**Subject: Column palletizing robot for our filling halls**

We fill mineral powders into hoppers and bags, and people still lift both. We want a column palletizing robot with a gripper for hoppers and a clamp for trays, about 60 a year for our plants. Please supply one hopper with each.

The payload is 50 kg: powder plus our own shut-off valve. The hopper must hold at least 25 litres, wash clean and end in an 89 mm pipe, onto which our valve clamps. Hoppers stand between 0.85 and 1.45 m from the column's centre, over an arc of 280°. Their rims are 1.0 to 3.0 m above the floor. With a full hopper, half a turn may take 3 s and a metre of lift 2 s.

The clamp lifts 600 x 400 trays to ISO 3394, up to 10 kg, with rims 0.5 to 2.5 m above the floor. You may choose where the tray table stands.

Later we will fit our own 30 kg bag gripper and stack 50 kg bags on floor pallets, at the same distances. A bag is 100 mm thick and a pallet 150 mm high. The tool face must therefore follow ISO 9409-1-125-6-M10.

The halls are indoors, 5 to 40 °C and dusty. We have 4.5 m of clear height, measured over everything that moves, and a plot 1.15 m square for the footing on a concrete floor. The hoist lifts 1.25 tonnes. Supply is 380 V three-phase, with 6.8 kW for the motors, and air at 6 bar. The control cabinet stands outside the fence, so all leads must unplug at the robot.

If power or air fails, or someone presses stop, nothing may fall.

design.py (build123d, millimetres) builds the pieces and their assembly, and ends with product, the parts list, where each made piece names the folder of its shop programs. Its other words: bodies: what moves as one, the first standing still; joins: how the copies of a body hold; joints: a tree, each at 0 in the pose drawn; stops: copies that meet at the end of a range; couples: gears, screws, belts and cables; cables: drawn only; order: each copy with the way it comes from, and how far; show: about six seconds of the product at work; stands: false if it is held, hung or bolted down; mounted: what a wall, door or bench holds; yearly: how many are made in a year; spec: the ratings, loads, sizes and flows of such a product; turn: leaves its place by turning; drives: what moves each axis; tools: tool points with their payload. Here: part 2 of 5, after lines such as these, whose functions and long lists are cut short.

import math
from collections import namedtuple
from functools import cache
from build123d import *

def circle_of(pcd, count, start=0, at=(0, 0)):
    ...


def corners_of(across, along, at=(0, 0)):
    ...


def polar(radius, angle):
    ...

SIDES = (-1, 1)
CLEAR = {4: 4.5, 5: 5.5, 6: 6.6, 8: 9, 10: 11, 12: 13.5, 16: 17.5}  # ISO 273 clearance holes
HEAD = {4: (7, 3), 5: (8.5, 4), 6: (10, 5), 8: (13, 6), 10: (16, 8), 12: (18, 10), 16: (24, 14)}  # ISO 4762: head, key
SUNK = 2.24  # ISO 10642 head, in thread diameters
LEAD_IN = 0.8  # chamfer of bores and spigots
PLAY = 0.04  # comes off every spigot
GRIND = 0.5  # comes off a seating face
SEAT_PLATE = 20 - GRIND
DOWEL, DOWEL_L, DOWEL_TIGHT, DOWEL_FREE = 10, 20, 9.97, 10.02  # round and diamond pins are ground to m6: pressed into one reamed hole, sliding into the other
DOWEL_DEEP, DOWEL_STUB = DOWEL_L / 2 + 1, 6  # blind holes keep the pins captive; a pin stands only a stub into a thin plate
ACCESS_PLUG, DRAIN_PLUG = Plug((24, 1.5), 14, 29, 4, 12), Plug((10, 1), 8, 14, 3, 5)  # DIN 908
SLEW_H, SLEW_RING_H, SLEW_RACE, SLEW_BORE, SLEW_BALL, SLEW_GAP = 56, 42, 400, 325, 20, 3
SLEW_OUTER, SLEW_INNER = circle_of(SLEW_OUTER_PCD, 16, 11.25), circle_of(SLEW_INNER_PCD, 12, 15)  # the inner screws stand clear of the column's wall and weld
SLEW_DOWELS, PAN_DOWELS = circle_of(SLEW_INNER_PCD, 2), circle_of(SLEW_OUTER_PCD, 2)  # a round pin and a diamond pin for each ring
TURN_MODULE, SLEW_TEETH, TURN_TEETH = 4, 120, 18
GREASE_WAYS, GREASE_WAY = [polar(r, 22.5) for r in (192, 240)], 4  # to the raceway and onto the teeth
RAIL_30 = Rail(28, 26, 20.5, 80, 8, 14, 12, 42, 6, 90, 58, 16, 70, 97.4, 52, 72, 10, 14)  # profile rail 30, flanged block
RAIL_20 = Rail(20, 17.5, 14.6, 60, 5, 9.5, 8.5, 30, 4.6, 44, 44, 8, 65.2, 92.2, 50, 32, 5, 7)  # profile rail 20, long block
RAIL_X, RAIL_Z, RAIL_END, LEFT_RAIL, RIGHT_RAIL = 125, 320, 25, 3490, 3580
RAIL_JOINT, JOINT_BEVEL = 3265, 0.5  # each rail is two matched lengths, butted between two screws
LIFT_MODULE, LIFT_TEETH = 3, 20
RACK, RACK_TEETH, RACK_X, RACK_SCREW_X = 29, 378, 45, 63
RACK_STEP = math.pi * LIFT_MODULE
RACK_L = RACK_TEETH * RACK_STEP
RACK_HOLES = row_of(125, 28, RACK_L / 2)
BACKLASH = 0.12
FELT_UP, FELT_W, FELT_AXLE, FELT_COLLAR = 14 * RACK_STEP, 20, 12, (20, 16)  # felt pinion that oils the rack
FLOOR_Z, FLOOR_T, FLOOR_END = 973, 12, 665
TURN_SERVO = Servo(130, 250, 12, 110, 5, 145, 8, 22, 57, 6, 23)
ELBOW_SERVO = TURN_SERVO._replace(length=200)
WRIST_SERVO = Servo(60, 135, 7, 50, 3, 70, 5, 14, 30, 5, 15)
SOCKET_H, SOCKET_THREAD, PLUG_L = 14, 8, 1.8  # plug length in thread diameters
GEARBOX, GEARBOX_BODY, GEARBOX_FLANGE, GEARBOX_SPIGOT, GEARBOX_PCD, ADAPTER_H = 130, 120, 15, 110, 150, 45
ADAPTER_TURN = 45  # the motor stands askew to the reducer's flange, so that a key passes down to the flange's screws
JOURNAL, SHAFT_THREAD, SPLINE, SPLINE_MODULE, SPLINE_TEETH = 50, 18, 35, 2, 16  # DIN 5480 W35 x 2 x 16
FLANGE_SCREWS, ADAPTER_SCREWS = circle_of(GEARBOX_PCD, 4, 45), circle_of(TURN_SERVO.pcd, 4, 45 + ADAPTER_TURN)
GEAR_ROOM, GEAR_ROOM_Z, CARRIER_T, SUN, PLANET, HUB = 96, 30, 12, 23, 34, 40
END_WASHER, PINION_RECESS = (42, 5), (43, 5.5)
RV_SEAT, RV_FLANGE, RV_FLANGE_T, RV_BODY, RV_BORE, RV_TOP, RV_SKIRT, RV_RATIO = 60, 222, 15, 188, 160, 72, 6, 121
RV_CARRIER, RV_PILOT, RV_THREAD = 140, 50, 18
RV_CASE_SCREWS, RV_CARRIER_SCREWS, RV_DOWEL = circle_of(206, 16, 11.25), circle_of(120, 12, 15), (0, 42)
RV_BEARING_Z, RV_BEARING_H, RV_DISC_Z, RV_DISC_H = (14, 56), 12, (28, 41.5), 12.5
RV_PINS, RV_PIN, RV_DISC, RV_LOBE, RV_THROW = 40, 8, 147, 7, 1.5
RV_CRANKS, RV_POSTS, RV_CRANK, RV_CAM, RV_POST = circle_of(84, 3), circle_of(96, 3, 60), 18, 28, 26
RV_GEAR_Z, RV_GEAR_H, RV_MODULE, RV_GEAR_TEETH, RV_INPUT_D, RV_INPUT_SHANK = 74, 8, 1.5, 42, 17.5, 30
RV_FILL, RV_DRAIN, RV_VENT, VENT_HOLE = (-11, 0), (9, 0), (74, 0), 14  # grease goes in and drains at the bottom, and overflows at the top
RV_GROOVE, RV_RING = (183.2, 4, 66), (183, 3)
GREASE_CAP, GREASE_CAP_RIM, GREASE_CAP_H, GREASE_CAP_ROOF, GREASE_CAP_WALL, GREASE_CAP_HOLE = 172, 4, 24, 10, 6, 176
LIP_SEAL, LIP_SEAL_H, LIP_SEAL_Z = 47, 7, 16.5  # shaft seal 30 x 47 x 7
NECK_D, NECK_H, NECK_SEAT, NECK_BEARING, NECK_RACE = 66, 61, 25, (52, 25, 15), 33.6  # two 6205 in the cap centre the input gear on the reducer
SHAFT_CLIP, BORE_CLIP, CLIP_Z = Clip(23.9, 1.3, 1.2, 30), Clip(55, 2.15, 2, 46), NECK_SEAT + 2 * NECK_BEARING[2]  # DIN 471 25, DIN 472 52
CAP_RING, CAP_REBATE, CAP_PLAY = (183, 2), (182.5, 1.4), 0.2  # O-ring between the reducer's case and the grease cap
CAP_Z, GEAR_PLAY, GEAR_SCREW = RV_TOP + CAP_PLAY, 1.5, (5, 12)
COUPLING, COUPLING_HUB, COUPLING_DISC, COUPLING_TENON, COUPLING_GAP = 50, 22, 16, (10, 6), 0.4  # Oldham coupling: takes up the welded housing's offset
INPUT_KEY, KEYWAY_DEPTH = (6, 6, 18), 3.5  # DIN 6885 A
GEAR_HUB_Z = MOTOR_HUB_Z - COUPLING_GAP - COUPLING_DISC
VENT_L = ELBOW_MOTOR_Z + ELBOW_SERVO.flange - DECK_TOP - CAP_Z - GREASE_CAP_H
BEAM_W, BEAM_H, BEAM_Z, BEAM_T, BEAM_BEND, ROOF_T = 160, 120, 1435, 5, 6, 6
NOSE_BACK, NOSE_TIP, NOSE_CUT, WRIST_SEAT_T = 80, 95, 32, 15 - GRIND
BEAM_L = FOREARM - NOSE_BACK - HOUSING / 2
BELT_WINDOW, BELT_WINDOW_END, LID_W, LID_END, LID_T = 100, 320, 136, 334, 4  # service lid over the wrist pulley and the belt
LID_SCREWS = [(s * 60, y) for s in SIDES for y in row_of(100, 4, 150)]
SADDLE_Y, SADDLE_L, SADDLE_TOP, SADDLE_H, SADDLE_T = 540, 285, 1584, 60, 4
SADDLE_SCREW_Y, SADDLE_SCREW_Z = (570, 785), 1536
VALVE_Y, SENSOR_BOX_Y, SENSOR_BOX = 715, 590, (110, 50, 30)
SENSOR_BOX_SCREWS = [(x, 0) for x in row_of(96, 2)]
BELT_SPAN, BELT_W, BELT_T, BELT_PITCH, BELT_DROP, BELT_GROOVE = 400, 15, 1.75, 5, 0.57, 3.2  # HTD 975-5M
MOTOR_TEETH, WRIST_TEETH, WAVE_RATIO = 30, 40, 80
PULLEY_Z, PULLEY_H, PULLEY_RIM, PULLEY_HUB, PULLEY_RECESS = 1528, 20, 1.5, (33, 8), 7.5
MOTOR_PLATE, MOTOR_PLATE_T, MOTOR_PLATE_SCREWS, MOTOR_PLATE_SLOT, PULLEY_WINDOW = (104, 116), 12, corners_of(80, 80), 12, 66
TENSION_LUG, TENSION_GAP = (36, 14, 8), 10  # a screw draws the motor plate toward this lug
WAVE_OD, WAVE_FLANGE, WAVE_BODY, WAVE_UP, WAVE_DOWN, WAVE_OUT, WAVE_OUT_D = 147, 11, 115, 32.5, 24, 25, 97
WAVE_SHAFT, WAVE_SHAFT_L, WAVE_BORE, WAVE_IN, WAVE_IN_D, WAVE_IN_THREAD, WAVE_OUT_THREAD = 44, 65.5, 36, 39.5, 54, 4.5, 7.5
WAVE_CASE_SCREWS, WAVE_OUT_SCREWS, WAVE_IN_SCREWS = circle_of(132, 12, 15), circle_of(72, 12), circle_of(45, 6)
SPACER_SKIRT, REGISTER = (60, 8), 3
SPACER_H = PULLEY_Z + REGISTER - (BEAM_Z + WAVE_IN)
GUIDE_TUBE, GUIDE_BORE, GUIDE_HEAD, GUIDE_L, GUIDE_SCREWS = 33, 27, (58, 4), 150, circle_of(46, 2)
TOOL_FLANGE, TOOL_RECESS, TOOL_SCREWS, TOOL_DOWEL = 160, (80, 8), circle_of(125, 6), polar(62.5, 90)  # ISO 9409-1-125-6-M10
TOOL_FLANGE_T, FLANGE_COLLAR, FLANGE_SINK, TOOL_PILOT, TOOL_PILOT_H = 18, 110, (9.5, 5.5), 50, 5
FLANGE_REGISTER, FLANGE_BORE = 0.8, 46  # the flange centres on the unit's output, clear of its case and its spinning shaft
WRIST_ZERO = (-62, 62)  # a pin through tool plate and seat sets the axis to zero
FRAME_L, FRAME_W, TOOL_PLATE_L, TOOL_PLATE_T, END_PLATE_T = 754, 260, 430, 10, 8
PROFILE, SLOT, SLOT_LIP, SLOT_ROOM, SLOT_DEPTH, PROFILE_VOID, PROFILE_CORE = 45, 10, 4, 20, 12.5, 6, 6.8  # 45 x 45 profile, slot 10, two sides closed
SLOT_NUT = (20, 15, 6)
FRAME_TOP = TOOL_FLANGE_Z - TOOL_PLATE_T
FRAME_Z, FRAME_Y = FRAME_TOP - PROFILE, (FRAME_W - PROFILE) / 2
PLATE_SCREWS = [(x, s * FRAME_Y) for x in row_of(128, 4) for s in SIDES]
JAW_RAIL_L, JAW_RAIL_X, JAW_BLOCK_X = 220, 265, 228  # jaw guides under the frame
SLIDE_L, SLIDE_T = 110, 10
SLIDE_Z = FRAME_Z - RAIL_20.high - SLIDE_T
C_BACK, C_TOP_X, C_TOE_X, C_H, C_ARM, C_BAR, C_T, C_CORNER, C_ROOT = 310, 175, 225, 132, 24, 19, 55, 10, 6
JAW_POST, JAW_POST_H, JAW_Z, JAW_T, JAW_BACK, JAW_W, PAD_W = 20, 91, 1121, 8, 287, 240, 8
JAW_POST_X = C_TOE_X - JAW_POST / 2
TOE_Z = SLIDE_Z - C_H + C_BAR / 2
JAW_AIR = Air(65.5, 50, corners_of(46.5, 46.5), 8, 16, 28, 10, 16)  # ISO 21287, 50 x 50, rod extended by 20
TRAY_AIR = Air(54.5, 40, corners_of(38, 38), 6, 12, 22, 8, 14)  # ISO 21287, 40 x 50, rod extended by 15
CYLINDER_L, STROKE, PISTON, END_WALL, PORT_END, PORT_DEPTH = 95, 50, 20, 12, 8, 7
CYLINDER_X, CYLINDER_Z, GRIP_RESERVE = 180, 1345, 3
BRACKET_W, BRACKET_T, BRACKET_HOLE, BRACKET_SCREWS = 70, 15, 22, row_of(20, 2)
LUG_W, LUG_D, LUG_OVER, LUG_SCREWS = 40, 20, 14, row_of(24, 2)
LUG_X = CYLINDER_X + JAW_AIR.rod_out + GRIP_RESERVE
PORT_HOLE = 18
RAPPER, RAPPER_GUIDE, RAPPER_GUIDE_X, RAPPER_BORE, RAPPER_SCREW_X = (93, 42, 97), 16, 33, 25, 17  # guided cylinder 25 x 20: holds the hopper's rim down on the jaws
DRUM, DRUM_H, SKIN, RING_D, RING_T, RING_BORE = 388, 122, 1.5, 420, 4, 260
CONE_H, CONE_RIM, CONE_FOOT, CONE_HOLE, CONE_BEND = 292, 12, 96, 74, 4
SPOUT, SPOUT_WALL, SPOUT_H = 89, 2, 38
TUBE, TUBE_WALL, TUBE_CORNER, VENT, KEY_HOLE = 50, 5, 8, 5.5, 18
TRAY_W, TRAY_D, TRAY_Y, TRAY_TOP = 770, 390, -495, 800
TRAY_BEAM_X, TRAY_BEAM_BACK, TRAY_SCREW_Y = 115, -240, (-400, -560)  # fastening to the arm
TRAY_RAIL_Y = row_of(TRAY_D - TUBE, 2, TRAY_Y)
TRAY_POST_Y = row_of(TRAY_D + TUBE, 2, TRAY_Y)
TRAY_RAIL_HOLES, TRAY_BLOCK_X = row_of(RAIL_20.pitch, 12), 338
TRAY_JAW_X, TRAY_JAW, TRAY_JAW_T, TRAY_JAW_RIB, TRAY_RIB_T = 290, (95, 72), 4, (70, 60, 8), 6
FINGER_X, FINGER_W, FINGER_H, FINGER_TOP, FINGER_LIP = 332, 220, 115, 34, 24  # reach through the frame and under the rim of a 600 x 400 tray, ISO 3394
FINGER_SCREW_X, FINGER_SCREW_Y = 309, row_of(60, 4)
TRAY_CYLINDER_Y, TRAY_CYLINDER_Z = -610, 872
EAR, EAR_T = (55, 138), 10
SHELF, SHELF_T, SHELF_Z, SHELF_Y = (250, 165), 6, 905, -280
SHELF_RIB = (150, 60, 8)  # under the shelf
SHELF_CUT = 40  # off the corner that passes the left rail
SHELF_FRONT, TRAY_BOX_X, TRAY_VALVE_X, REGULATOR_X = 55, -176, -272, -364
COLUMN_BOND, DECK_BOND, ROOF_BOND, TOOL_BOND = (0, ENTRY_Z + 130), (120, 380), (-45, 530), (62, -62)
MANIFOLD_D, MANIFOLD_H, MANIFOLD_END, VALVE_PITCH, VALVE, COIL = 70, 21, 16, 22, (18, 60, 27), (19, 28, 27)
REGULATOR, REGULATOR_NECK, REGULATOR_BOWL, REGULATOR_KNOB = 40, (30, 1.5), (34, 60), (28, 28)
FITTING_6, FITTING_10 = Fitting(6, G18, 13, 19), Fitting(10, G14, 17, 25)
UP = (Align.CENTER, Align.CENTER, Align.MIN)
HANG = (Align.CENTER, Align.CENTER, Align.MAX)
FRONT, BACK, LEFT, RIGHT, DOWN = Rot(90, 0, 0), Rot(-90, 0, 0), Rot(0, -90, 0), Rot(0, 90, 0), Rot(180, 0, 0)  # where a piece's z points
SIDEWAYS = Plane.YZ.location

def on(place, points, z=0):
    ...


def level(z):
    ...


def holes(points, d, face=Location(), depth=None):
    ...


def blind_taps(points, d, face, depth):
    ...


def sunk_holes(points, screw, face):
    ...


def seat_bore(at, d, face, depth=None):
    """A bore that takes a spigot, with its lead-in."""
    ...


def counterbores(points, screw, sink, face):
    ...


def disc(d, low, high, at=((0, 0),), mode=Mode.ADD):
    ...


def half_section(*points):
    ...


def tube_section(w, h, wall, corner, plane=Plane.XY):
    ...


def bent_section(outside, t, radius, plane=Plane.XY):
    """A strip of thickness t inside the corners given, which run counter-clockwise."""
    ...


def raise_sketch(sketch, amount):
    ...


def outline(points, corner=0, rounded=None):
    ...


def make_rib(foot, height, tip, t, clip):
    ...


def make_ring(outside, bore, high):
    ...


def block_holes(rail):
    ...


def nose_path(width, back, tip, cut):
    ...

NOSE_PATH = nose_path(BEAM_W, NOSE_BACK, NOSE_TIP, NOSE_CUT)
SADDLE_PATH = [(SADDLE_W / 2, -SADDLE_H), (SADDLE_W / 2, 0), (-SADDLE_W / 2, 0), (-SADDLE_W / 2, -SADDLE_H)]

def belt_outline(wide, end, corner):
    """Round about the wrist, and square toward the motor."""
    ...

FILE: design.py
def make_forearm_roof():
    with BuildPart() as roof:
        raise_sketch(outline(nose_path(BEAM_W, NOSE_BACK + BEAM_L, NOSE_TIP, NOSE_CUT), BEAM_BEND + BEAM_T, lambda v: v.Y < 0), ROOF_T)
        extrude(belt_outline(BELT_WINDOW, BELT_WINDOW_END, BELT_WINDOW / 4), amount=ROOF_T, mode=Mode.SUBTRACT)
        holes([ROOF_BOND], 6)
        holes(LID_SCREWS, 5)
        holes([(0, BELT_SPAN)], PULLEY_WINDOW)
        holes(MOTOR_PLATE_SCREWS, 6, Pos(0, BELT_SPAN))
    return roof.part


def make_forearm_nose():
    with BuildPart() as nose:
        raise_sketch(bent_section(NOSE_PATH, BEAM_T, BEAM_BEND), BEAM_H - ROOF_T - WRIST_SEAT_T)
    return nose.part


def make_wrist_seat():
    with BuildPart() as seat:
        raise_sketch(outline(NOSE_PATH, BEAM_BEND + BEAM_T, lambda v: v.Y < 0), WRIST_SEAT_T)
        seat_bore((0, 0), WAVE_BODY, DOWN)
        holes(WAVE_CASE_SCREWS, 5)
        holes([WRIST_ZERO], DOWEL_FREE)
    return seat.part


def valve_screws(valves):
    return corners_of(valves * VALVE_PITCH + MANIFOLD_END, MANIFOLD_D - MANIFOLD_END)


def make_saddle():
    with BuildPart() as saddle:
        raise_sketch(bent_section(SADDLE_PATH, SADDLE_T, SADDLE_T), SADDLE_L)
        holes([(SADDLE_SCREW_Z - SADDLE_TOP, y - SADDLE_Y) for y in SADDLE_SCREW_Y], CLEAR[5], SIDEWAYS)
        holes(valve_screws(4), 4, Pos(0, 0, VALVE_Y - SADDLE_Y) * BACK)
        holes(SENSOR_BOX_SCREWS, 4, Pos(0, 0, SENSOR_BOX_Y - SADDLE_Y) * BACK)
    return saddle.part


def make_nose_lid():
    with BuildPart() as lid:
        raise_sketch(belt_outline(LID_W, LID_END, ROOF_T), LID_T)
        Hole((GUIDE_TUBE + GRIND) / 2)
        holes(GUIDE_SCREWS, 4)
        holes(LID_SCREWS, CLEAR[5])
    return lid.part


PLATE_EDGE = Pos(0, MOTOR_PLATE[1] / 2, MOTOR_PLATE_T / 2) * BACK


def make_motor_plate():
    with BuildPart() as plate:
        with BuildSketch():
            RectangleRounded(*MOTOR_PLATE, ROOF_T)
            with Locations(*MOTOR_PLATE_SCREWS):  # the belt is tightened in these slots
                SlotCenterToCenter(MOTOR_PLATE_SLOT, CLEAR[6], rotation=90, mode=Mode.SUBTRACT)
        extrude(amount=MOTOR_PLATE_T)
        seat_bore((0, 0), WRIST_SERVO.spigot, level(MOTOR_PLATE_T))
        holes(circle_of(WRIST_SERVO.pcd, 4, 45), WRIST_SERVO.screw)
        blind_taps([(0, 0)], 5, PLATE_EDGE, 20)
    return plate.part


def make_tension_lug():
    with BuildPart() as lug:
        with Locations((0, MOTOR_PLATE_T / 2)):
            Box(*TENSION_LUG, align=(Align.CENTER, Align.MAX, Align.MIN))
        Hole(CLEAR[5] / 2)
    return lug.part


def make_grease_cap():
    with BuildPart() as cap:
        disc(RV_BODY - PLAY, CAP_REBATE[1], GREASE_CAP_RIM)
        disc(CAP_REBATE[0], 0, GREASE_CAP_RIM)
        disc(GREASE_CAP, 0, GREASE_CAP_H)
        chamfer(cap.faces().sort_by(Axis.Z)[-1].edges(), LEAD_IN)
        disc(NECK_D, 0, NECK_H)
        disc(GREASE_CAP - 2 * GREASE_CAP_WALL, 0, GREASE_CAP_H - GREASE_CAP_ROOF, mode=Mode.SUBTRACT)
        seat_bore((0, 0), NECK_BEARING[0], level(NECK_H), NECK_H - NECK_SEAT)
        seat_bore((0, 0), LIP_SEAL, level(NECK_SEAT), NECK_SEAT - LIP_SEAL_Z)
        disc(BORE_CLIP.groove, CLIP_Z, CLIP_Z + BORE_CLIP.wide, mode=Mode.SUBTRACT)
        Hole((RV_INPUT_SHANK + LIP_SEAL_H) / 2)
        holes([RV_VENT], DRAIN_PLUG.thread[0])
    return cap.part


def make_pulley_spacer():
    with BuildPart() as spacer:
        disc(WAVE_IN_D - PLAY, 0, SPACER_H)
        disc(SPACER_SKIRT[0], -REGISTER, SPACER_SKIRT[1] - REGISTER)
        chamfer(spacer.faces().sort_by(Axis.Z)[-1].edges(), LEAD_IN / 2)
        seat_bore((0, 0), WAVE_IN_D, level(-REGISTER) * DOWN, REGISTER)
        Hole(WAVE_BORE / 2)
        holes(WAVE_IN_SCREWS, CLEAR[4])
    return spacer.part


def make_cable_guide():  # lines the wrist's spinning bore
    with BuildPart() as guide:
        disc(GUIDE_TUBE, -GUIDE_L, 0)
        disc(GUIDE_HEAD[0], 0, GUIDE_HEAD[1])
        chamfer(guide.faces().sort_by(Axis.Z)[0].edges(), LEAD_IN)
        seat_bore((0, 0), GUIDE_BORE, level(GUIDE_HEAD[1]))
        holes(GUIDE_SCREWS, CLEAR[4])
    return guide.part


def make_tool_flange():
    with BuildPart() as flange:
        disc(TOOL_FLANGE - PLAY, 0, TOOL_FLANGE_T)
        chamfer(flange.faces().sort_by(Axis.Z)[0].edges(), LEAD_IN)
        disc(FLANGE_COLLAR, 0, TOOL_FLANGE_T + FLANGE_REGISTER)
        disc(WAVE_OUT_D, TOOL_FLANGE_T, TOOL_FLANGE_T + FLANGE_REGISTER, mode=Mode.SUBTRACT)
        seat_bore((0, 0), TOOL_RECESS[0], DOWN, TOOL_RECESS[1])
        Hole(FLANGE_BORE / 2)
        counterbores(WAVE_OUT_SCREWS, 5, FLANGE_SINK, level(TOOL_RECESS[1]) * DOWN)
        holes(TOOL_SCREWS, 10)
        holes([TOOL_DOWEL], DOWEL_TIGHT, depth=DOWEL_L - DOWEL_STUB)
    return flange.part


def make_centring_ring():  # the tool's spigot
    with BuildPart() as ring:
        disc(TOOL_RECESS[0] - PLAY, 0, TOOL_RECESS[1] - CAP_PLAY)
        disc(TOOL_PILOT - PLAY, -TOOL_PILOT_H, 0)
        for end in (0, -1):
            chamfer(ring.faces().sort_by(Axis.Z)[end].edges(), LEAD_IN)
        Hole(WAVE_BORE / 2)
    return ring.part


# ---- Tool
PORT_X = [CYLINDER_X - PORT_END, CYLINDER_X - CYLINDER_L + PORT_END]
BRACKET_TOP_SCREWS = [(s * (CYLINDER_X + BRACKET_T / 2), y) for s in SIDES for y in BRACKET_SCREWS]


def make_tool_plate():
    with BuildPart() as plate:
        with BuildSketch():
            RectangleRounded(TOOL_PLATE_L, FRAME_W, TOOL_PLATE_T)
        extrude(amount=TOOL_PLATE_T)
        seat_bore((0, 0), TOOL_PILOT, level(TOOL_PLATE_T))
        holes(TOOL_SCREWS, CLEAR[10])
        holes([TOOL_DOWEL], DOWEL_FREE, level(TOOL_PLATE_T), DOWEL_STUB + GRIND)
        holes([WRIST_ZERO], DOWEL_FREE)
        holes([TOOL_BOND], 6)
        holes(PLATE_SCREWS, CLEAR[6])
        holes(BRACKET_TOP_SCREWS, CLEAR[8])
        holes([(s * x, 0) for s in SIDES for x in PORT_X], PORT_HOLE)
    return plate.part


def make_frame_profile():
    half, lip = PROFILE / 2, PROFILE / 2 - SLOT_LIP
    groove = [(half, SLOT / 2), (lip, SLOT / 2), (lip, SLOT_ROOM / 2), (lip - SLOT_LIP, SLOT_ROOM / 2), (half - SLOT_DEPTH, SLOT_ROOM / 2 - SLOT_LIP)]
    with BuildPart() as profile:
        with BuildSketch():
            RectangleRounded(PROFILE, PROFILE, SLOT_LIP / 2)
            with PolarLocations(0, 2, 90):
                Polygon(*[(x, -y) for x, y in groove[::-1]], *groove, align=None, mode=Mode.SUBTRACT)
            with Locations(*corners_of(*[PROFILE - PROFILE_VOID - SLOT_LIP] * 2)):
                Circle(PROFILE_VOID / 2, mode=Mode.SUBTRACT)
            Circle(PROFILE_CORE / 2, mode=Mode.SUBTRACT)
        extrude(amount=FRAME_L / 2, both=True)
        for s in SIDES:
            holes([(0, 0)], 8, level(s * FRAME_L / 2), 20)
        blind_taps([(0, s * RAPPER_SCREW_X) for s in SIDES], 6, Pos(half, 0) * SIDEWAYS, 12)
    return profile.part


def make_frame_end():
    with BuildPart() as end:
        with BuildSketch():
            RectangleRounded(FRAME_W, PROFILE, SLOT_LIP / 2)
        extrude(amount=END_PLATE_T)
        sunk_holes([(s * FRAME_Y, 0) for s in SIDES], 8, level(END_PLATE_T))
    return end.part


SLIDE_BLOCK_SCREWS = [(x, s * FRAME_Y + y) for s in SIDES for x, y in block_holes(RAIL_20)]
SLIDE_LUG_SCREWS = [(LUG_X + LUG_D / 2 - JAW_BLOCK_X, y) for y in LUG_SCREWS]


def make_slide_plate():
    with BuildPart() as plate:
        with BuildSketch():
            RectangleRounded(SLIDE_L, FRAME_W + SLIDE_T, SLIDE_T / 2)
        extrude(amount=SLIDE_T)
        holes(SLIDE_BLOCK_SCREWS, CLEAR[5])
        holes(SLIDE_LUG_SCREWS, CLEAR[8])
    return plate.part


def make_c_bracket():
    top, toe, under_block = C_TOP_X - C_BACK, C_TOE_X - C_BACK, Pos(JAW_BLOCK_X - C_BACK, 0, C_T / 2) * BACK
    with BuildPart() as bracket:
        with BuildSketch() as shape:
            Polygon((0, 0), (top, 0), (top, -C_ARM), (-C_BAR, -C_ARM), (-C_BAR, C_BAR - C_H), (toe, C_BAR - C_H), (toe, -C_H), (0, -C_H), align=None)
            fillet(shape.vertices().group_by(Axis.X)[-1], C_CORNER)
            fillet(shape.vertices().filter_by_position(Axis.X, -C_BAR - 1, -C_BAR + 1), C_ROOT)
        extrude(amount=C_T)
        holes(block_holes(RAIL_20), CLEAR[5], under_block, C_ARM)
        holes([(x, y) for x, y in block_holes(RAIL_20) if x > 0], CLEAR[10], under_block * level(-C_H), C_BAR)  # for the screws and their key
        blind_taps([(0, 0)], 6, Pos(toe, TOE_Z - SLIDE_Z, C_T / 2) * LEFT, 18)
    return bracket.part


def make_jaw_post():
    with BuildPart() as post:
        Box(JAW_POST, JAW_POST, JAW_POST_H, align=UP)
        for end in (DOWN, level(JAW_POST_H)):
            blind_taps([(0, 0)], 6, end, 15)
        holes([(0, 0)], CLEAR[6], level(TOE_Z - JAW_Z - JAW_T) * RIGHT)
    return post.part


JAW_POSTS = [(JAW_POST_X, s * FRAME_Y) for s in SIDES]


def make_jaw_plate():
    with BuildPart() as plate:
        with BuildSketch() as shape:
            Rectangle(JAW_BACK, JAW_W, align=(Align.MIN, Align.CENTER))
            Circle(DRUM / 2 + PAD_W, mode=Mode.SUBTRACT)
            fillet(shape.vertices().group_by(Axis.X)[-1], JAW_T)
        extrude(amount=JAW_T)
        holes(JAW_POSTS, CLEAR[6])
    return plate.part


def make_jaw_pad():  # of an antistatic grade, so that the hopper holds no charge
    with BuildPart() as pad:
        with BuildSketch():
            Circle(DRUM / 2 + PAD_W)
            Circle(DRUM / 2, mode=Mode.SUBTRACT)
            Rectangle(JAW_BACK, JAW_W, align=(Align.MIN, Align.CENTER), mode=Mode.INTERSECT)
        extrude(amount=JAW_T)
    return pad.part


def make_cylinder_bracket():
    top = FRAME_TOP - CYLINDER_Z
    with BuildPart() as bracket:
        with Locations((0, top)):
            Box(BRACKET_W, top + BRACKET_W / 2, BRACKET_T, align=(Align.CENTER, Align.MAX, Align.MIN))
        Hole(BRACKET_HOLE / 2)
        holes(JAW_AIR.screws, CLEAR[JAW_AIR.screw])
        blind_taps([(x, 0) for x in BRACKET_SCREWS], 8, Pos(0, top, BRACKET_T / 2) * BACK, 13)
    return bracket.part


def make_rod_lug():
    foot = SLIDE_Z + SLIDE_T - CYLINDER_Z
    with BuildPart() as lug:
        with Locations((0, foot)):
            Box(LUG_W, LUG_OVER - foot, LUG_D, align=(Align.CENTER, Align.MIN, Align.MIN))
        Hole(CLEAR[JAW_AIR.rod_screw] / 2)
        blind_taps([(x, 0) for x in LUG_SCREWS], 8, Pos(0, foot, LUG_D / 2) * FRONT, 13)
    return lug.part


def make_hopper_ring():
    return make_ring(RING_D, RING_BORE, RING_T)


def make_hopper_drum():
    return make_ring(DRUM, DRUM - 2 * SKIN, DRUM_H)


CONE_PATH = [(CONE_HOLE / 2, 0), (CONE_FOOT / 2, 0), (DRUM / 2, CONE_H), (DRUM / 2, CONE_H + CONE_RIM)]


def make_hopper_cone():
    with BuildPart() as cone:
        revolve(bent_section(CONE_PATH, SKIN, CONE_BEND, Plane.XZ), Axis.Z)
    return cone.part


def make_hopper_spout():
    return make_ring(SPOUT, SPOUT - 2 * SPOUT_WALL, SPOUT_H)


# ---- Tray clamp
def tray_tube(length, mitres=()):
    """Square tube along x about its middle; a mitred end (-1 or 1) is short on the +y side."""
    with BuildPart() as tube:
        extrude(tube_section(TUBE, TUBE, TUBE_WALL, TUBE_CORNER, Plane.YZ), amount=length / 2, both=True)
        for end in mitres:
            split(bisect_by=Plane((end * (length - TUBE) / 2, 0, 0), z_dir=(end, 1, 0)), keep=Keep.BOTTOM)
    return tube.part


TRAY_BEAM_L = TRAY_BEAM_BACK - TRAY_POST_Y[0] + TUBE / 2
TRAY_BEAM_Y = TRAY_BEAM_BACK - TRAY_BEAM_L / 2
FRONT_POST_L = FLOOR_Z - TRAY_TOP + TUBE
REAR_POST_L = FRONT_POST_L - TUBE


def make_tray_rail_tube():
    with BuildPart() as tube:
        add(tray_tube(TRAY_W, SIDES))
        holes([(x, 0) for x in TRAY_RAIL_HOLES], RAIL_20.screw, level(TUBE / 2), TUBE_WALL)
    return tube.part


def make_tray_side_tube():
    with BuildPart() as tube:
        add(tray_tube(TRAY_D, SIDES))
        holes([(0, 0)], VENT, level(-TUBE / 2), TUBE_WALL)
    return tube.part


def make_tray_beam():
    with BuildPart() as beam:
        add(tray_tube(TRAY_BEAM_L, [1]))
        for s, d in zip(SIDES, (CLEAR[10], KEY_HOLE)):  # the screws clamp the upper wall only
            holes([(TRAY_BEAM_Y - y, 0) for y in TRAY_SCREW_Y], d, Pos(0, s * TUBE / 2) * FRONT, TUBE_WALL)
    return beam.part


def make_tray_front_post():
    return tray_tube(FRONT_POST_L, [1])


def make_tray_rear_post():
    return tray_tube(REAR_POST_L)


def make_tray_ear():
    with BuildPart() as ear:
        with Locations((TRAY_RAIL_Y[0] + TUBE / 2 - TRAY_CYLINDER_Y, TRAY_TOP - TUBE + TUBE_CORNER - TRAY_CYLINDER_Z)):
            Box(*EAR, EAR_T, align=Align.MIN)
        Hole(CLEAR[8] / 2)
    return ear.part


SHELF_X = -TRAY_BEAM_X - TUBE / 2


def make_valve_shelf():
    with BuildPart() as shelf:
        with BuildSketch() as shape:
            with Locations((0, -SHELF_FRONT)):
                Rectangle(*SHELF, align=(Align.MAX, Align.MIN))
            fillet(shape.vertices().group_by(Axis.X)[0], 2 * SHELF_T)
            chamfer(shape.vertices().group_by(Axis.X)[-1].sort_by(Axis.Y)[-1], SHELF_CUT)
        extrude(amount=SHELF_T)
        holes(valve_screws(2), 4, Pos(TRAY_VALVE_X - SHELF_X, 0) * Rot(0, 0, 90))
        holes(SENSOR_BOX_SCREWS, 4, Pos(TRAY_BOX_X - SHELF_X, 0) * Rot(0, 0, 90))
        holes([(REGULATOR_X - SHELF_X, 0)], REGULATOR_NECK[0] + GRIND)
    return shelf.part


def make_shelf_rib():
    return make_rib(*SHELF_RIB, SHELF_T, SHELF_T)


TRAY_JAW_PATH = [(-TRAY_JAW[0], 0), (0, 0), (0, TRAY_JAW[1])]
TRAY_JAW_Z = TRAY_TOP + RAIL_20.high
TRAY_JAW_SCREWS = [(TRAY_JAW_X - TRAY_BLOCK_X + x, s * (TRAY_D - TUBE) / 2 + y) for s in SIDES for x, y in block_holes(RAIL_20)]


def make_tray_jaw():
    with BuildPart() as jaw:
        raise_sketch(bent_section(TRAY_JAW_PATH, TRAY_JAW_T, TRAY_JAW_T), TRAY_D)
        holes(TRAY_JAW_SCREWS, CLEAR[5], level(TRAY_D / 2) * FRONT)
        holes([(TRAY_JAW_X - FINGER_SCREW_X, y) for y in FINGER_SCREW_Y], CLEAR[6], level(TRAY_D / 2) * FRONT)
        for s in SIDES:  # left and right jaw are one piece
            holes(TRAY_AIR.screws, CLEAR[TRAY_AIR.screw], Pos(0, TRAY_CYLINDER_Z - TRAY_JAW_Z, TRAY_D / 2 + s * (TRAY_CYLINDER_Y - TRAY_Y)) * RIGHT)
    return jaw.part


def make_tray_jaw_rib():
    return make_rib(*TRAY_JAW_RIB, TRAY_RIB_T, TRAY_RIB_T)


FINGER_PATH = [(FINGER_TOP, 0), (0, 0), (0, -FINGER_H), (FINGER_LIP, -FINGER_H)]
FINGER_SCREWS, FINGER_FACE = [(FINGER_X - FINGER_SCREW_X, y) for y in FINGER_SCREW_Y], level(FINGER_W / 2) * BACK


def make_tray_finger():
    with BuildPart() as finger:
        raise_sketch(bent_section(FINGER_PATH, TRAY_JAW_T, TRAY_JAW_T), FINGER_W)
        holes(FINGER_SCREWS, 6, FINGER_FACE, TRAY_JAW_T)
    return finger.part


# ---- Bought: fasteners
def hexagon(across, low, high, mode=Mode.ADD):
    with BuildSketch(Plane.XY.offset(low)) as shape:
        RegularPolygon(across / 2, 6, major_radius=False)
    extrude(shape.sketch, amount=high - low, mode=mode)


@cache
def make_cap_screw(d, length):
    head, key = HEAD[d]
    with BuildPart() as screw:
        revolve(half_section((0, -length), (d / 2, -length), (d / 2, 0), (head / 2, 0), (head / 2, 0.9 * d), (head / 2 - 0.1 * d, d), (0, d)), Axis.Z)
        hexagon(key, 0.45 * d, d, Mode.SUBTRACT)
    return screw.part


@cache
def make_sunk_screw(d, length):
    with BuildPart() as screw:
        revolve(half_section((0, -length), (d / 2, -length), (d / 2, (1 - SUNK) * d / 2), (SUNK * d / 2, 0), (0, 0)), Axis.Z)
        hexagon(2 * d / 3, -0.44 * d, 0, Mode.SUBTRACT)
    return screw.part


def make_nut(d, across, high):
    with BuildPart() as nut:
        hexagon(across, 0, high)
        Hole(d / 2)
    return nut.part


def make_pin(d, length):
    with BuildPart() as pin:
        Cylinder(d / 2, length, align=UP)
        chamfer(pin.edges().filter_by(GeomType.CIRCLE), d / 10)
    return pin.part


def make_diamond_pin():
    """Its upper half is relieved, and bears only toward x."""
    with BuildPart() as pin:
        add(make_pin(DOWEL, DOWEL_L))
        with BuildSketch(Plane.XY.offset(DOWEL_L / 2)):
            Circle(DOWEL)
            Polygon((0.7 * DOWEL, 0), (0, 0.4 * DOWEL), (-0.7 * DOWEL, 0), (0, -0.4 * DOWEL), align=None, mode=Mode.SUBTRACT)
        extrude(amount=DOWEL_L / 2, mode=Mode.SUBTRACT)
    return pin.part


def make_circlip(clip):
    bore, outside = sorted((clip.groove, clip.edge))
    with BuildPart() as ring:
        add(make_ring(outside, bore, clip.t))
        Box(bore / 6, outside, clip.t, align=(Align.CENTER, Align.MAX, Align.MIN), mode=Mode.SUBTRACT)
    return ring.part


def make_screw_plug(size):
    with BuildPart() as plug:
        disc(size.thread[0], -size.length, 0)
        disc(size.collar, 0, size.collar_h)
        hexagon(size.key, -size.length / 4, size.collar_h, Mode.SUBTRACT)
    return plug.part


def make_stud(d, length):
    with BuildPart() as stud:
        Cylinder(d / 2, length, align=HANG)
    return stud.part


def make_set_screw(d, length):
    with BuildPart() as screw:
        Cylinder(d / 2, length, align=HANG)
        hexagon(d / 2, -0.4 * length, 0, Mode.SUBTRACT)
    return screw.part


def make_slot_nut(d):
    length, wide, high = SLOT_NUT
    with BuildPart() as nut:
        Box(length, wide, high, align=HANG)
        chamfer(nut.edges().filter_by(Axis.X).group_by(Axis.Z)[0], high / 3)
        Hole(d / 2)
    return nut.part


def make_end_washer():
    with BuildPart() as washer:
        Cylinder(END_WASHER[0] / 2, END_WASHER[1], align=UP)
        sunk_holes([(0, 0)], 8, level(END_WASHER[1]))
    return washer.part


def make_buffer(size):
    with BuildPart() as buffer:
        disc(size.d, 0, size.h)
        fillet(buffer.faces().sort_by(Axis.Z)[-1].edges(), size.d / 10)
        disc(size.thread, -size.stud, 0)
    return buffer.part


def make_grease_nipple():  # DIN 71412 A, M6
    with BuildPart() as nipple:
        revolve(half_section((1.25, -5.5), (3, -5.5), (3, 3), (2.5, 5), (3.25, 7), (3.25, 8), (1.6, 10.5), (0, 10.5), (0, 8), (1.25, 8)), Axis.Z)
        hexagon(7, 0, 3)
        disc(2.5, 0, 3, mode=Mode.SUBTRACT)
    return nipple.part


def make_o_ring(bore, cord):
    with BuildPart() as ring:
        Torus((bore + cord) / 2, cord / 2)
    return ring.part


# ---- Bought: guides and gears
def rail_bar(rail, length, play=0):
    w, n, h = rail.w / 2 + play, rail.waist / 2 + play, rail.h
    side = [(w, -play), (w, 0.45 * h), (n, 0.58 * h), (n, 0.68 * h), (w, 0.8 * h), (w, h + play)]
    with BuildPart() as bar:
        with BuildSketch(Plane.YZ):
            Polygon(*side, *[(-y, z) for y, z in side[::-1]], align=None)
        extrude(amount=length / 2, both=True)
    return bar.part


def make_rail(rail, length, screws):
    with BuildPart() as bar:
        add(rail_bar(rail, length))
        with Locations(*[(x, 0, rail.h) for x in screws]):
            CounterBoreHole((rail.screw + 1) / 2, rail.sink_d / 2, rail.sink, rail.h)
    return bar.part


def make_lift_rail(start, end):
    """One length, placed along x from the rail's foot."""
    middle = (start + end) / 2
    with BuildPart() as rail:
        with Locations((middle, 0)):
            add(make_rail(RAIL_30, end - start, [x - middle for x in range(RAIL_END, end - RAIL_30.sink_d, RAIL_30.pitch) if x > start]))
        chamfer(rail.edges().filter_by(Axis.Y).group_by(Axis.Z)[-1], JOINT_BEVEL)
    return rail.part


def block_nipple(rail):
    return Pos(rail.length / 2, 0, (rail.h + rail.high) / 2) * RIGHT


def return_tubes(rail):
    return [(s * (rail.w + rail.body_w) / 4, rail.h / 2 + 2) for s in SIDES]


def make_block(rail):
    with BuildPart() as block:
        with Locations((0, 0, rail.high)):
            Box(rail.steel_l, rail.body_w, rail.high - rail.gap, align=HANG)
            Box(rail.steel_l, rail.block_w, rail.flange, align=HANG)
        add(rail_bar(rail, rail.length, 0.1), mode=Mode.SUBTRACT)
        holes(block_holes(rail), rail.thread, level(rail.high), rail.deep)
        holes(return_tubes(rail), rail.waist / 3, SIDEWAYS)
    return block.part


def make_block_cap(rail):
    """Both end caps with their wipers, and the tubes that bring the balls back."""
    with BuildPart() as caps:
        with Locations(*[(s * (rail.length + rail.steel_l) / 4, 0, rail.gap) for s in SIDES]):
            Box((rail.length - rail.steel_l) / 2, rail.body_w - 1, rail.high - rail.gap - 1, align=UP)
        add(rail_bar(rail, 2 * rail.length, 0.1), mode=Mode.SUBTRACT)
        with Locations(*on(SIDEWAYS, return_tubes(rail))):
            Cylinder(rail.waist / 6, rail.steel_l)
        if rail is RAIL_30:
            holes([(0, 0)], 6, block_nipple(rail), PORT_DEPTH)
    return caps.part


def gear_outline(module, teeth):
    """Involute teeth of 20 degrees, the first on +x."""
    pressure, pitch = math.radians(20), module * teeth / 2
    base, root, tip = pitch * math.cos(pressure), pitch - 1.25 * module, pitch + module
    involute = lambda angle: math.tan(angle) - angle
    half = lambda r: math.degrees((math.pi * module / 2 - BACKLASH) / (2 * pitch) + involute(pressure) - involute(math.acos(min(base / r, 1))))
    start = max(base, root)
    flank = [polar(r, half(r)) for r in (start + (tip - start) * (k / 5) ** 1.5 for k in range(6))]
    foot = polar(root - module, half(start))
    with BuildSketch() as tooth:
        with BuildLine():
            Line((foot[0], 0), foot)
            Line(foot, flank[0])
            Spline(*flank)
            Line(flank[-1], (flank[-1][0], 0))
            mirror(about=Plane.XZ)
        make_face()
    with BuildSketch() as gear:
        Circle(root)
        with PolarLocations(0, teeth):
            add(tooth.sketch)
    return gear.sketch


def keyed_bore(d, key, low, high, rise):
    disc(d, low, high, mode=Mode.SUBTRACT)
    with Locations((0, 0, low)):
        Box(d / 2 + rise, key, high - low, align=(Align.MIN, Align.CENTER, Align.MIN), mode=Mode.SUBTRACT)


def spline_outline(play):
    tip, root, step = SPLINE / 2 - 0.1 * SPLINE_MODULE - play, SPLINE / 2 - 1.1 * SPLINE_MODULE - play, 360 / SPLINE_TEETH
    return outline([polar(r, step * (k + part)) for k in range(SPLINE_TEETH) for r, part in ((root, -0.35), (tip, -0.15), (tip, 0.15), (root, 0.35))])


def make_pinion(module, teeth, face):
    with BuildPart() as pinion:
        extrude(gear_outline(module, teeth), amount=face, dir=(0, 0, -1))
        extrude(spline_outline(0), amount=face, dir=(0, 0, -1), mode=Mode.SUBTRACT)
        disc(PINION_RECESS[0], -face, PINION_RECESS[1] - face, mode=Mode.SUBTRACT)
    return pinion.part

def make_felt_pinion():
    with BuildPart() as pinion:
        extrude(gear_outline(LIFT_MODULE, LIFT_TEETH), amount=FELT_W, dir=(0, 0, -1))
        Hole(FELT_AXLE / 2)
    return pinion.part


def make_felt_axle():  # hollow, from the nipple to the felt
    end = -FELT_COLLAR[1] - FELT_W - 2 * CAP_PLAY
    with BuildPart() as axle:
        disc(10, 0, SEAT_PLATE)
        disc(FELT_COLLAR[0], -FELT_COLLAR[1], 0)
        disc(FELT_AXLE - CAP_PLAY, end, 0)
        disc(FELT_COLLAR[0], end - REGISTER, end)
        holes([(0, 0)], 6, level(SEAT_PLATE), PORT_DEPTH)
        disc(GREASE_WAY, end + FELT_W / 4, SEAT_PLATE, mode=Mode.SUBTRACT)
        holes([(0, 0)], GREASE_WAY / 2, level(end + FELT_W / 2) * RIGHT)
    return axle.part


def make_rack():
    """Along x from the middle of a gap, its tips on y = 0, its body toward -y."""
    half = lambda depth: RACK_STEP / 4 + BACKLASH / 2 + (LIFT_MODULE - depth) * math.tan(math.radians(20))
    deep = 2.25 * LIFT_MODULE
    tooth = [(half(deep), -deep), (half(0), 0), (RACK_STEP - half(0), 0), (RACK_STEP - half(deep), -deep)]
    teeth = [(k * RACK_STEP + x, y) for k in range(RACK_TEETH) for x, y in tooth]
    with BuildPart() as rack:
        with BuildSketch():
            Polygon((0, -deep), (0, -RACK), (RACK_L, -RACK), (RACK_L, -deep), *teeth[::-1], align=None)
        extrude(amount=RACK)
        with Locations(*[(x, RACK_X - RACK_SCREW_X, RACK) for x in RACK_HOLES]):
            CounterBoreHole(CLEAR[8] / 2, RAIL_30.sink_d / 2, RAIL_30.sink, RACK)
    return rack.part


def raceway():
    with Locations((0, 0, SLEW_H / 2)):
        Torus(SLEW_RACE / 2, SLEW_BALL / 2 + 0.05, mode=Mode.SUBTRACT)


def make_slewing_outer():
    with BuildPart() as ring:
        raise_sketch(gear_outline(TURN_MODULE, SLEW_TEETH), SLEW_RING_H)
        Hole(SLEW_RACE / 2 + SLEW_GAP / 2)
        raceway()
        holes(SLEW_OUTER, CLEAR[12])
        holes(PAN_DOWELS, DOWEL_FREE, depth=DOWEL_DEEP)
    return ring.part


def make_slewing_inner():
    with BuildPart() as ring:
        disc(SLEW_RACE - SLEW_GAP, SLEW_H - SLEW_RING_H, SLEW_H)
        Hole(SLEW_BORE / 2)
        raceway()
        holes(SLEW_INNER, CLEAR[12])
        holes(SLEW_DOWELS, DOWEL_FREE, level(SLEW_H), DOWEL_DEEP)
        holes(GREASE_WAYS[:1], GREASE_WAY, level(SLEW_H), SLEW_H / 2)
    return ring.part


def make_slewing_balls():
    with BuildPart() as balls:
        with Locations((0, 0, SLEW_H / 2)):
            Torus(SLEW_RACE / 2, SLEW_BALL / 2)
    return balls.part


# ---- Bought: servo motors; the flange lies on z = 0, the shaft points to -z, the sockets to +y
def servo_stations(m):
    """Heights of the motor's room, the end of its winding, its rear shield and its encoder."""
    return 0.15 * m.side, m.length - 0.74 * m.side, m.length - 0.42 * m.side, m.length - 0.28 * m.side


def servo_sockets(m):
    return [Pos(0, m.side / 2, z) * BACK for z in (m.length - 1.0 * m.side, m.length - 0.48 * m.side)]


def make_servo_housing(m):
    room, _, shield, encoder = servo_stations(m)
    with BuildPart() as housing:
        with BuildSketch():
            RectangleRounded(m.side, m.side, m.side / 12)
        extrude(amount=m.flange)
        with BuildSketch(Plane.XY.offset(m.flange)):
            RegularPolygon(m.side / 2 - 1, 8, major_radius=False, rotation=22.5)
            with PolarLocations(m.side / 2, 4, 45):
                Circle(m.side / 28, mode=Mode.SUBTRACT)
        extrude(amount=encoder - m.flange)
        disc(0.8 * m.side, encoder, m.length)
        fillet(housing.faces().sort_by(Axis.Z)[-1].edges(), m.side / 20)
        disc(m.spigot - PLAY, -m.spigot_h, 0)
        chamfer(housing.faces().sort_by(Axis.Z)[0].edges(), LEAD_IN / 2)
        holes(circle_of(m.pcd, 4, 45), CLEAR[m.screw], depth=m.flange)
        with Locations(*servo_sockets(m)):
            Box(m.socket + 2, m.socket + 2, 2 * (SOCKET_H - SOCKET_THREAD))
            Cylinder(m.socket / 2, SOCKET_H, align=UP)
        disc(0.86 * m.side, room, shield, mode=Mode.SUBTRACT)
        disc(0.6 * m.side, encoder, m.length - 3, mode=Mode.SUBTRACT)
        disc(m.shaft + 1, -m.spigot_h, encoder, mode=Mode.SUBTRACT)
        for z in servo_bearings(m):
            disc(2 * m.shaft, z, z + m.side / 10, mode=Mode.SUBTRACT)
    return housing.part


def servo_bearings(m):
    room, _, shield, _ = servo_stations(m)
    return room - m.side / 10, shield


def make_servo_bearing(m):
    return make_ring(2 * m.shaft, m.shaft + PLAY, m.side / 10)


def make_servo_stator(m):
    room, winding, _, _ = servo_stations(m)
    with BuildPart() as stator:
        disc(0.86 * m.side, room + 3, winding)
        disc(0.54 * m.side, room, winding, mode=Mode.SUBTRACT)
        disc(0.09 * m.side, room, winding, circle_of(0.68 * m.side, 12), Mode.SUBTRACT)
    return stator.part


def make_servo_brake(m):
    _, winding, shield, _ = servo_stations(m)
    with BuildPart() as brake:
        disc(0.8 * m.side, winding + 6, shield)
        disc(1.4 * m.shaft, winding, shield, mode=Mode.SUBTRACT)
    return brake.part


def make_servo_encoder(m):
    *_, seat = servo_stations(m)
    with BuildPart() as encoder:
        disc(0.48 * m.side, seat, seat + 0.15 * m.side)
        disc(m.shaft + 1, seat, m.length, mode=Mode.SUBTRACT)
    return encoder.part


def make_servo_rotor(m):
    room, winding, shield, encoder = servo_stations(m)
    with BuildPart() as rotor:
        disc(m.shaft, -m.shaft_l, encoder + 0.12 * m.side)
        chamfer(rotor.faces().sort_by(Axis.Z)[0].edges(), LEAD_IN)
        disc(1.3 * m.shaft, room + 0.1, shield - 0.1)
        disc(0.52 * m.side, room + 3, winding)
        with Locations((0, 0, 2 - m.shaft_l)):  # the key that comes in the shaft
            Box(m.shaft / 2 + 0.4 * m.key, m.key, 0.7 * m.shaft_l, align=(Align.MIN, Align.CENTER, Align.MIN))
    return rotor.part


def make_plug(thread):
    with BuildPart() as plug:
        disc(thread + 5, 0, 0.7 * thread)
        disc(thread - 1, 0, PLUG_L * thread)
        chamfer(plug.faces().sort_by(Axis.Z)[-1].edges(), thread / 10)
        disc(thread, 0, SOCKET_THREAD, mode=Mode.SUBTRACT)
    return plug.part


# ---- Bought: planetary reducers; the output flange lies on z = 0, the shaft points to -z
def make_gearbox_case(length):
    m = TURN_SERVO
    with BuildPart() as case:
        with BuildSketch():
            RectangleRounded(GEARBOX, GEARBOX, GEARBOX / 15)
        extrude(amount=GEARBOX_FLANGE)
        disc(GEARBOX_BODY, 0, length)
        with BuildSketch(Plane.XY.offset(length - ADAPTER_H)):
            RectangleRounded(m.side, m.side, m.side / 12, rotation=ADAPTER_TURN)
        extrude(amount=ADAPTER_H)
        disc(GEARBOX_SPIGOT - PLAY, -m.spigot_h, 0)
        chamfer(case.faces().sort_by(Axis.Z)[0].edges(), LEAD_IN / 2)
        holes(FLANGE_SCREWS, CLEAR[8])
        holes(ADAPTER_SCREWS, m.screw, level(length), SHAFT_THREAD)
        seat_bore((0, 0), m.spigot, level(length), m.spigot_h + 1)
        disc(GEAR_ROOM, GEAR_ROOM_Z, length - m.shaft_l - 7, mode=Mode.SUBTRACT)
        disc(HUB + 2 * PLAY, GEAR_ROOM_Z, length, mode=Mode.SUBTRACT)
        holes([(0, 0)], JOURNAL + 2 * PLAY, depth=GEAR_ROOM_Z)
    return case.part


def shaft_end(gears):
    """It stops 1 short of the end washer, which draws the pinion against the shoulder."""
    return level(PINION_RECESS[1] + 1 - gears.shoulder - gears.face)


def make_gearbox_output(gears):
    carrier, end = GEAR_ROOM_Z + CARRIER_T, shaft_end(gears)
    with BuildPart() as output:
        raise_sketch(end * spline_outline(PLAY), gears.face)
        disc(JOURNAL, -gears.shoulder, carrier)
        disc(GEAR_ROOM - 8, GEAR_ROOM_Z + 0.1, carrier)
        disc(PLANET, carrier, gears.length - TURN_SERVO.shaft_l - 7.1, circle_of(SUN + PLANET + 1, 3))
        holes([(0, 0)], 8, end, SHAFT_THREAD)
    return output.part


def make_gearbox_input(length):
    m = TURN_SERVO
    with BuildPart() as hub:
        disc(SUN, GEAR_ROOM_Z + CARRIER_T + 0.1, length - m.shaft_l)
        disc(HUB, length - m.shaft_l - 5, length - m.spigot_h - 2)
        keyed_bore(m.shaft, m.key, length - m.shaft_l, length, 0.45 * m.key)
    return hub.part


# ---- Bought: cycloidal reducer of the elbow
def make_rv_case():
    root, wide, z = RV_GROOVE
    with BuildPart() as case:
        disc(RV_BODY - PLAY, RV_SKIRT, RV_TOP)
        chamfer(case.faces().sort_by(Axis.Z)[-1].edges(), LEAD_IN / 2)
        disc(RV_FLANGE, RV_SEAT - RV_FLANGE_T, RV_SEAT)
        disc(RV_FLANGE, z - wide / 2, z + wide / 2, mode=Mode.SUBTRACT)
        disc(root, z - wide / 2, z + wide / 2)
        Hole(RV_BORE / 2)
        disc(RV_PIN, RV_BEARING_Z[0] + RV_BEARING_H, RV_BEARING_Z[1], circle_of(RV_BORE, RV_PINS))
        holes(RV_CASE_SCREWS, CLEAR[8])
    return case.part


def make_rv_carrier():
    with BuildPart() as carrier:
        disc(RV_PILOT - PLAY, -TOOL_PILOT_H, 0)
        chamfer(carrier.faces().sort_by(Axis.Z)[0].edges(), LEAD_IN)
        disc(RV_CARRIER, 0, RV_DISC_Z[0] - 1)
        disc(RV_POST, RV_DISC_Z[0] - 1, RV_TOP, RV_POSTS)
        disc(RV_CARRIER, RV_BEARING_Z[1] - 1, RV_TOP)
        disc(RV_CRANK, RV_BEARING_Z[0], RV_TOP, RV_CRANKS, Mode.SUBTRACT)
        holes(RV_CARRIER_SCREWS, 10, depth=RV_THREAD)
        holes([RV_DOWEL], DOWEL_FREE, depth=DOWEL_DEEP)
        holes([RV_FILL], 6, depth=RV_DISC_Z[0])
        holes([RV_DRAIN], DRAIN_PLUG.thread[0], depth=RV_DISC_Z[0])
        disc(RV_CAM, RV_DISC_Z[0], RV_TOP, mode=Mode.SUBTRACT)
    return carrier.part


def make_rv_disc():
    with BuildPart() as wheel:
        Cylinder(RV_DISC / 2, RV_DISC_H, align=UP)
        holes(circle_of(RV_DISC + RV_THROW, RV_PINS - 1), RV_LOBE)
        holes(RV_CRANKS, RV_CAM)
        holes(RV_POSTS, RV_POST + 4 * RV_THROW)
        Hole(RV_CAM / 2)
    return wheel.part


def make_rv_crank():
    with BuildPart() as crank:
        disc(RV_CRANK, RV_BEARING_Z[0], RV_GEAR_Z)
        for s, z in zip(SIDES, RV_DISC_Z):
            disc(RV_CAM, z, z + RV_DISC_H, [(s * RV_THROW, 0)])
        with Locations(level(RV_GEAR_Z)):
            with BuildPart(mode=Mode.PRIVATE) as gear:
                raise_sketch(gear_outline(RV_MODULE, RV_GEAR_TEETH), RV_GEAR_H)
            add(gear.part)
    return crank.part


GEAR_SCREW_SEAT = Pos(0, COUPLING / 2, -COUPLING_HUB / 2) * BACK
KEY_SEAT = Pos(ELBOW_SERVO.shaft / 2 - KEYWAY_DEPTH, 0, -COUPLING_HUB / 2) * RIGHT


def make_input_key():
    wide, high, length = INPUT_KEY
    with BuildPart() as key:
        with BuildSketch():
            SlotOverall(length, wide)
        extrude(amount=high)
    return key.part


def make_rv_input():
    m, shoulder, groove, hub = ELBOW_SERVO, CAP_Z + NECK_SEAT, CAP_Z + CLIP_Z, GEAR_HUB_Z - COUPLING_HUB
    with BuildPart() as gear:
        disc(RV_INPUT_SHANK, RV_GEAR_Z + RV_GEAR_H + GEAR_PLAY, shoulder)
        disc(NECK_BEARING[1], shoulder, groove)
        disc(SHAFT_CLIP.groove, shoulder, hub)
        disc(NECK_BEARING[1], groove + SHAFT_CLIP.wide, hub)
        disc(m.shaft, hub, GEAR_HUB_Z)
        for end in (0, -1):
            chamfer(gear.faces().sort_by(Axis.Z)[end].edges(), LEAD_IN)
        disc(RV_INPUT_D, RV_TOP + GEAR_PLAY, shoulder)
        add(level(GEAR_HUB_Z) * KEY_SEAT * make_input_key(), mode=Mode.SUBTRACT)
    return gear.part


def make_coupling_hub():
    m = ELBOW_SERVO
    with BuildPart() as hub:
        with BuildSketch():
            Circle(COUPLING / 2)
            Rectangle(COUPLING_TENON[0], COUPLING, mode=Mode.INTERSECT)
        extrude(amount=COUPLING_TENON[1])
        disc(COUPLING, -COUPLING_HUB, 0)
        keyed_bore(m.shaft, m.key, -COUPLING_HUB, COUPLING_TENON[1], 0.45 * m.key)
        holes([(0, 0)], GEAR_SCREW[0], GEAR_SCREW_SEAT, COUPLING / 2)
    return hub.part


def make_coupling_disc():
    wide, deep = COUPLING_TENON
    with BuildPart() as middle:
        disc(COUPLING, 0, COUPLING_DISC)
        with Locations(Rot(0, 0, 90), level(COUPLING_DISC)):
            Box(wide, COUPLING, 2 * (deep + GRIND), mode=Mode.SUBTRACT)
    return middle.part


def make_vent_pipe():
    with BuildPart() as pipe:
        disc(DRAIN_PLUG.thread[0], -DRAIN_PLUG.length, VENT_L)
        hexagon(FITTING_6.hexagon, VENT_L, VENT_L + DRAIN_PLUG.length)
        holes([(0, 0)], 6, depth=VENT_L + 6)
        holes([(0, 0)], GREASE_WAY / 2, level(VENT_L + 4) * BACK)
    return pipe.part


def make_lip_seal(shaft, outside, high):
    """Its open side, at z = 0, faces the grease."""
    with BuildPart() as seal:
        add(make_ring(outside, shaft, high))
        disc(outside - 3, 0, high - 2, mode=Mode.SUBTRACT)
    return seal.part


# ---- Bought: wrist unit and belt drive; the unit's flange seats up against z = 0
def make_wave_case():
    with BuildPart() as case:
        disc(WAVE_BODY - PLAY, -WAVE_DOWN, WAVE_UP)
        chamfer(case.faces().sort_by(Axis.Z)[-1].edges(), LEAD_IN)
        disc(WAVE_OD, -WAVE_FLANGE, 0)
        holes(WAVE_CASE_SCREWS, CLEAR[5])
        disc(WAVE_OUT_D + 2 * PLAY, -WAVE_DOWN, -2, mode=Mode.SUBTRACT)
        Hole(WAVE_SHAFT / 2 + PLAY)
    return case.part


def make_wave_output():
    with BuildPart() as output:
        disc(WAVE_OUT_D - PLAY, -WAVE_OUT, -2.1)
        chamfer(output.faces().sort_by(Axis.Z)[0].edges(), LEAD_IN / 2)
        holes(WAVE_OUT_SCREWS, 5, level(-WAVE_OUT), WAVE_OUT_THREAD)
        Hole(WAVE_SHAFT / 2 + PLAY)
    return output.part


def make_wave_input():
    with BuildPart() as shaft:
        disc(WAVE_SHAFT, WAVE_IN - WAVE_SHAFT_L, WAVE_IN)
        disc(WAVE_IN_D - PLAY, WAVE_UP + 0.1, WAVE_IN)
        chamfer(shaft.faces().sort_by(Axis.Z)[-1].edges(), LEAD_IN / 2)
        holes(WAVE_IN_SCREWS, 4, level(WAVE_IN), WAVE_IN_THREAD)
        Hole(WAVE_BORE / 2)
    return shaft.part


def pulley_radius(teeth):
    return teeth * BELT_PITCH / (2 * math.pi) - BELT_DROP


def toothed_pulley(teeth):
    r = pulley_radius(teeth)
    disc(2 * r, 0, PULLEY_H)
    holes(circle_of(2 * r - 1, teeth), BELT_GROOVE)
    for z in (0, PULLEY_H - PULLEY_RIM):
        disc(2 * r + 3 * PULLEY_RIM, z, z + PULLEY_RIM)


def make_motor_pulley():
    with BuildPart() as pulley:
        toothed_pulley(MOTOR_TEETH)
        disc(PULLEY_HUB[0], PULLEY_H, PULLEY_H + PULLEY_HUB[1])
        keyed_bore(WRIST_SERVO.shaft, WRIST_SERVO.key, 0, PULLEY_H + PULLEY_HUB[1], 0.45 * WRIST_SERVO.key)
        holes([(0, 0)], 5, Pos(0, PULLEY_HUB[0] / 2, PULLEY_H + PULLEY_HUB[1] / 2) * BACK, PULLEY_HUB[0] / 2)
    return pulley.part


def make_wrist_pulley():
    with BuildPart() as pulley:
        toothed_pulley(WRIST_TEETH)
        disc(WAVE_IN_D, 0, REGISTER, mode=Mode.SUBTRACT)
        disc(WAVE_IN_D, PULLEY_H - PULLEY_RECESS, PULLEY_H, mode=Mode.SUBTRACT)
        Hole(WAVE_BORE / 2)
        holes(WAVE_IN_SCREWS, CLEAR[4])
    return pulley.part


def make_belt():
    with BuildPart() as belt:
        for out, mode in ((BELT_T, Mode.ADD), (0, Mode.SUBTRACT)):
            big, small = pulley_radius(WRIST_TEETH) + out, pulley_radius(MOTOR_TEETH) + out
            lean = math.degrees(math.asin((big - small) / BELT_SPAN))
            (x0, y0), (x1, y1) = polar(big, lean), polar(small, lean)
            with BuildSketch():
                with BuildLine():
                    ThreePointArc((-x0, y0), (0, -big), (x0, y0))
                    Line((x0, y0), (x1, BELT_SPAN + y1))
                    ThreePointArc((x1, BELT_SPAN + y1), (0, BELT_SPAN + small), (-x1, BELT_SPAN + y1))
                    Line((-x1, BELT_SPAN + y1), (-x0, y0))
                make_face()
            extrude(amount=BELT_W / 2, both=True, mode=mode)
    return belt.part


# ---- Bought: air parts; a cylinder's rear face lies on z = 0, its ports face +y
REED = (4, 5, 26)


def cylinder_ports(air):
    return [Pos(0, air.side / 2, z) * BACK for z in (CYLINDER_L - PORT_END, PORT_END)]


def reed_place(air, reserve):
    """Over the piston when the jaw is shut on its load; it slides in its groove."""
    return Pos(air.side / 2 - REED[0], 0, END_WALL + PISTON / 2 + reserve)
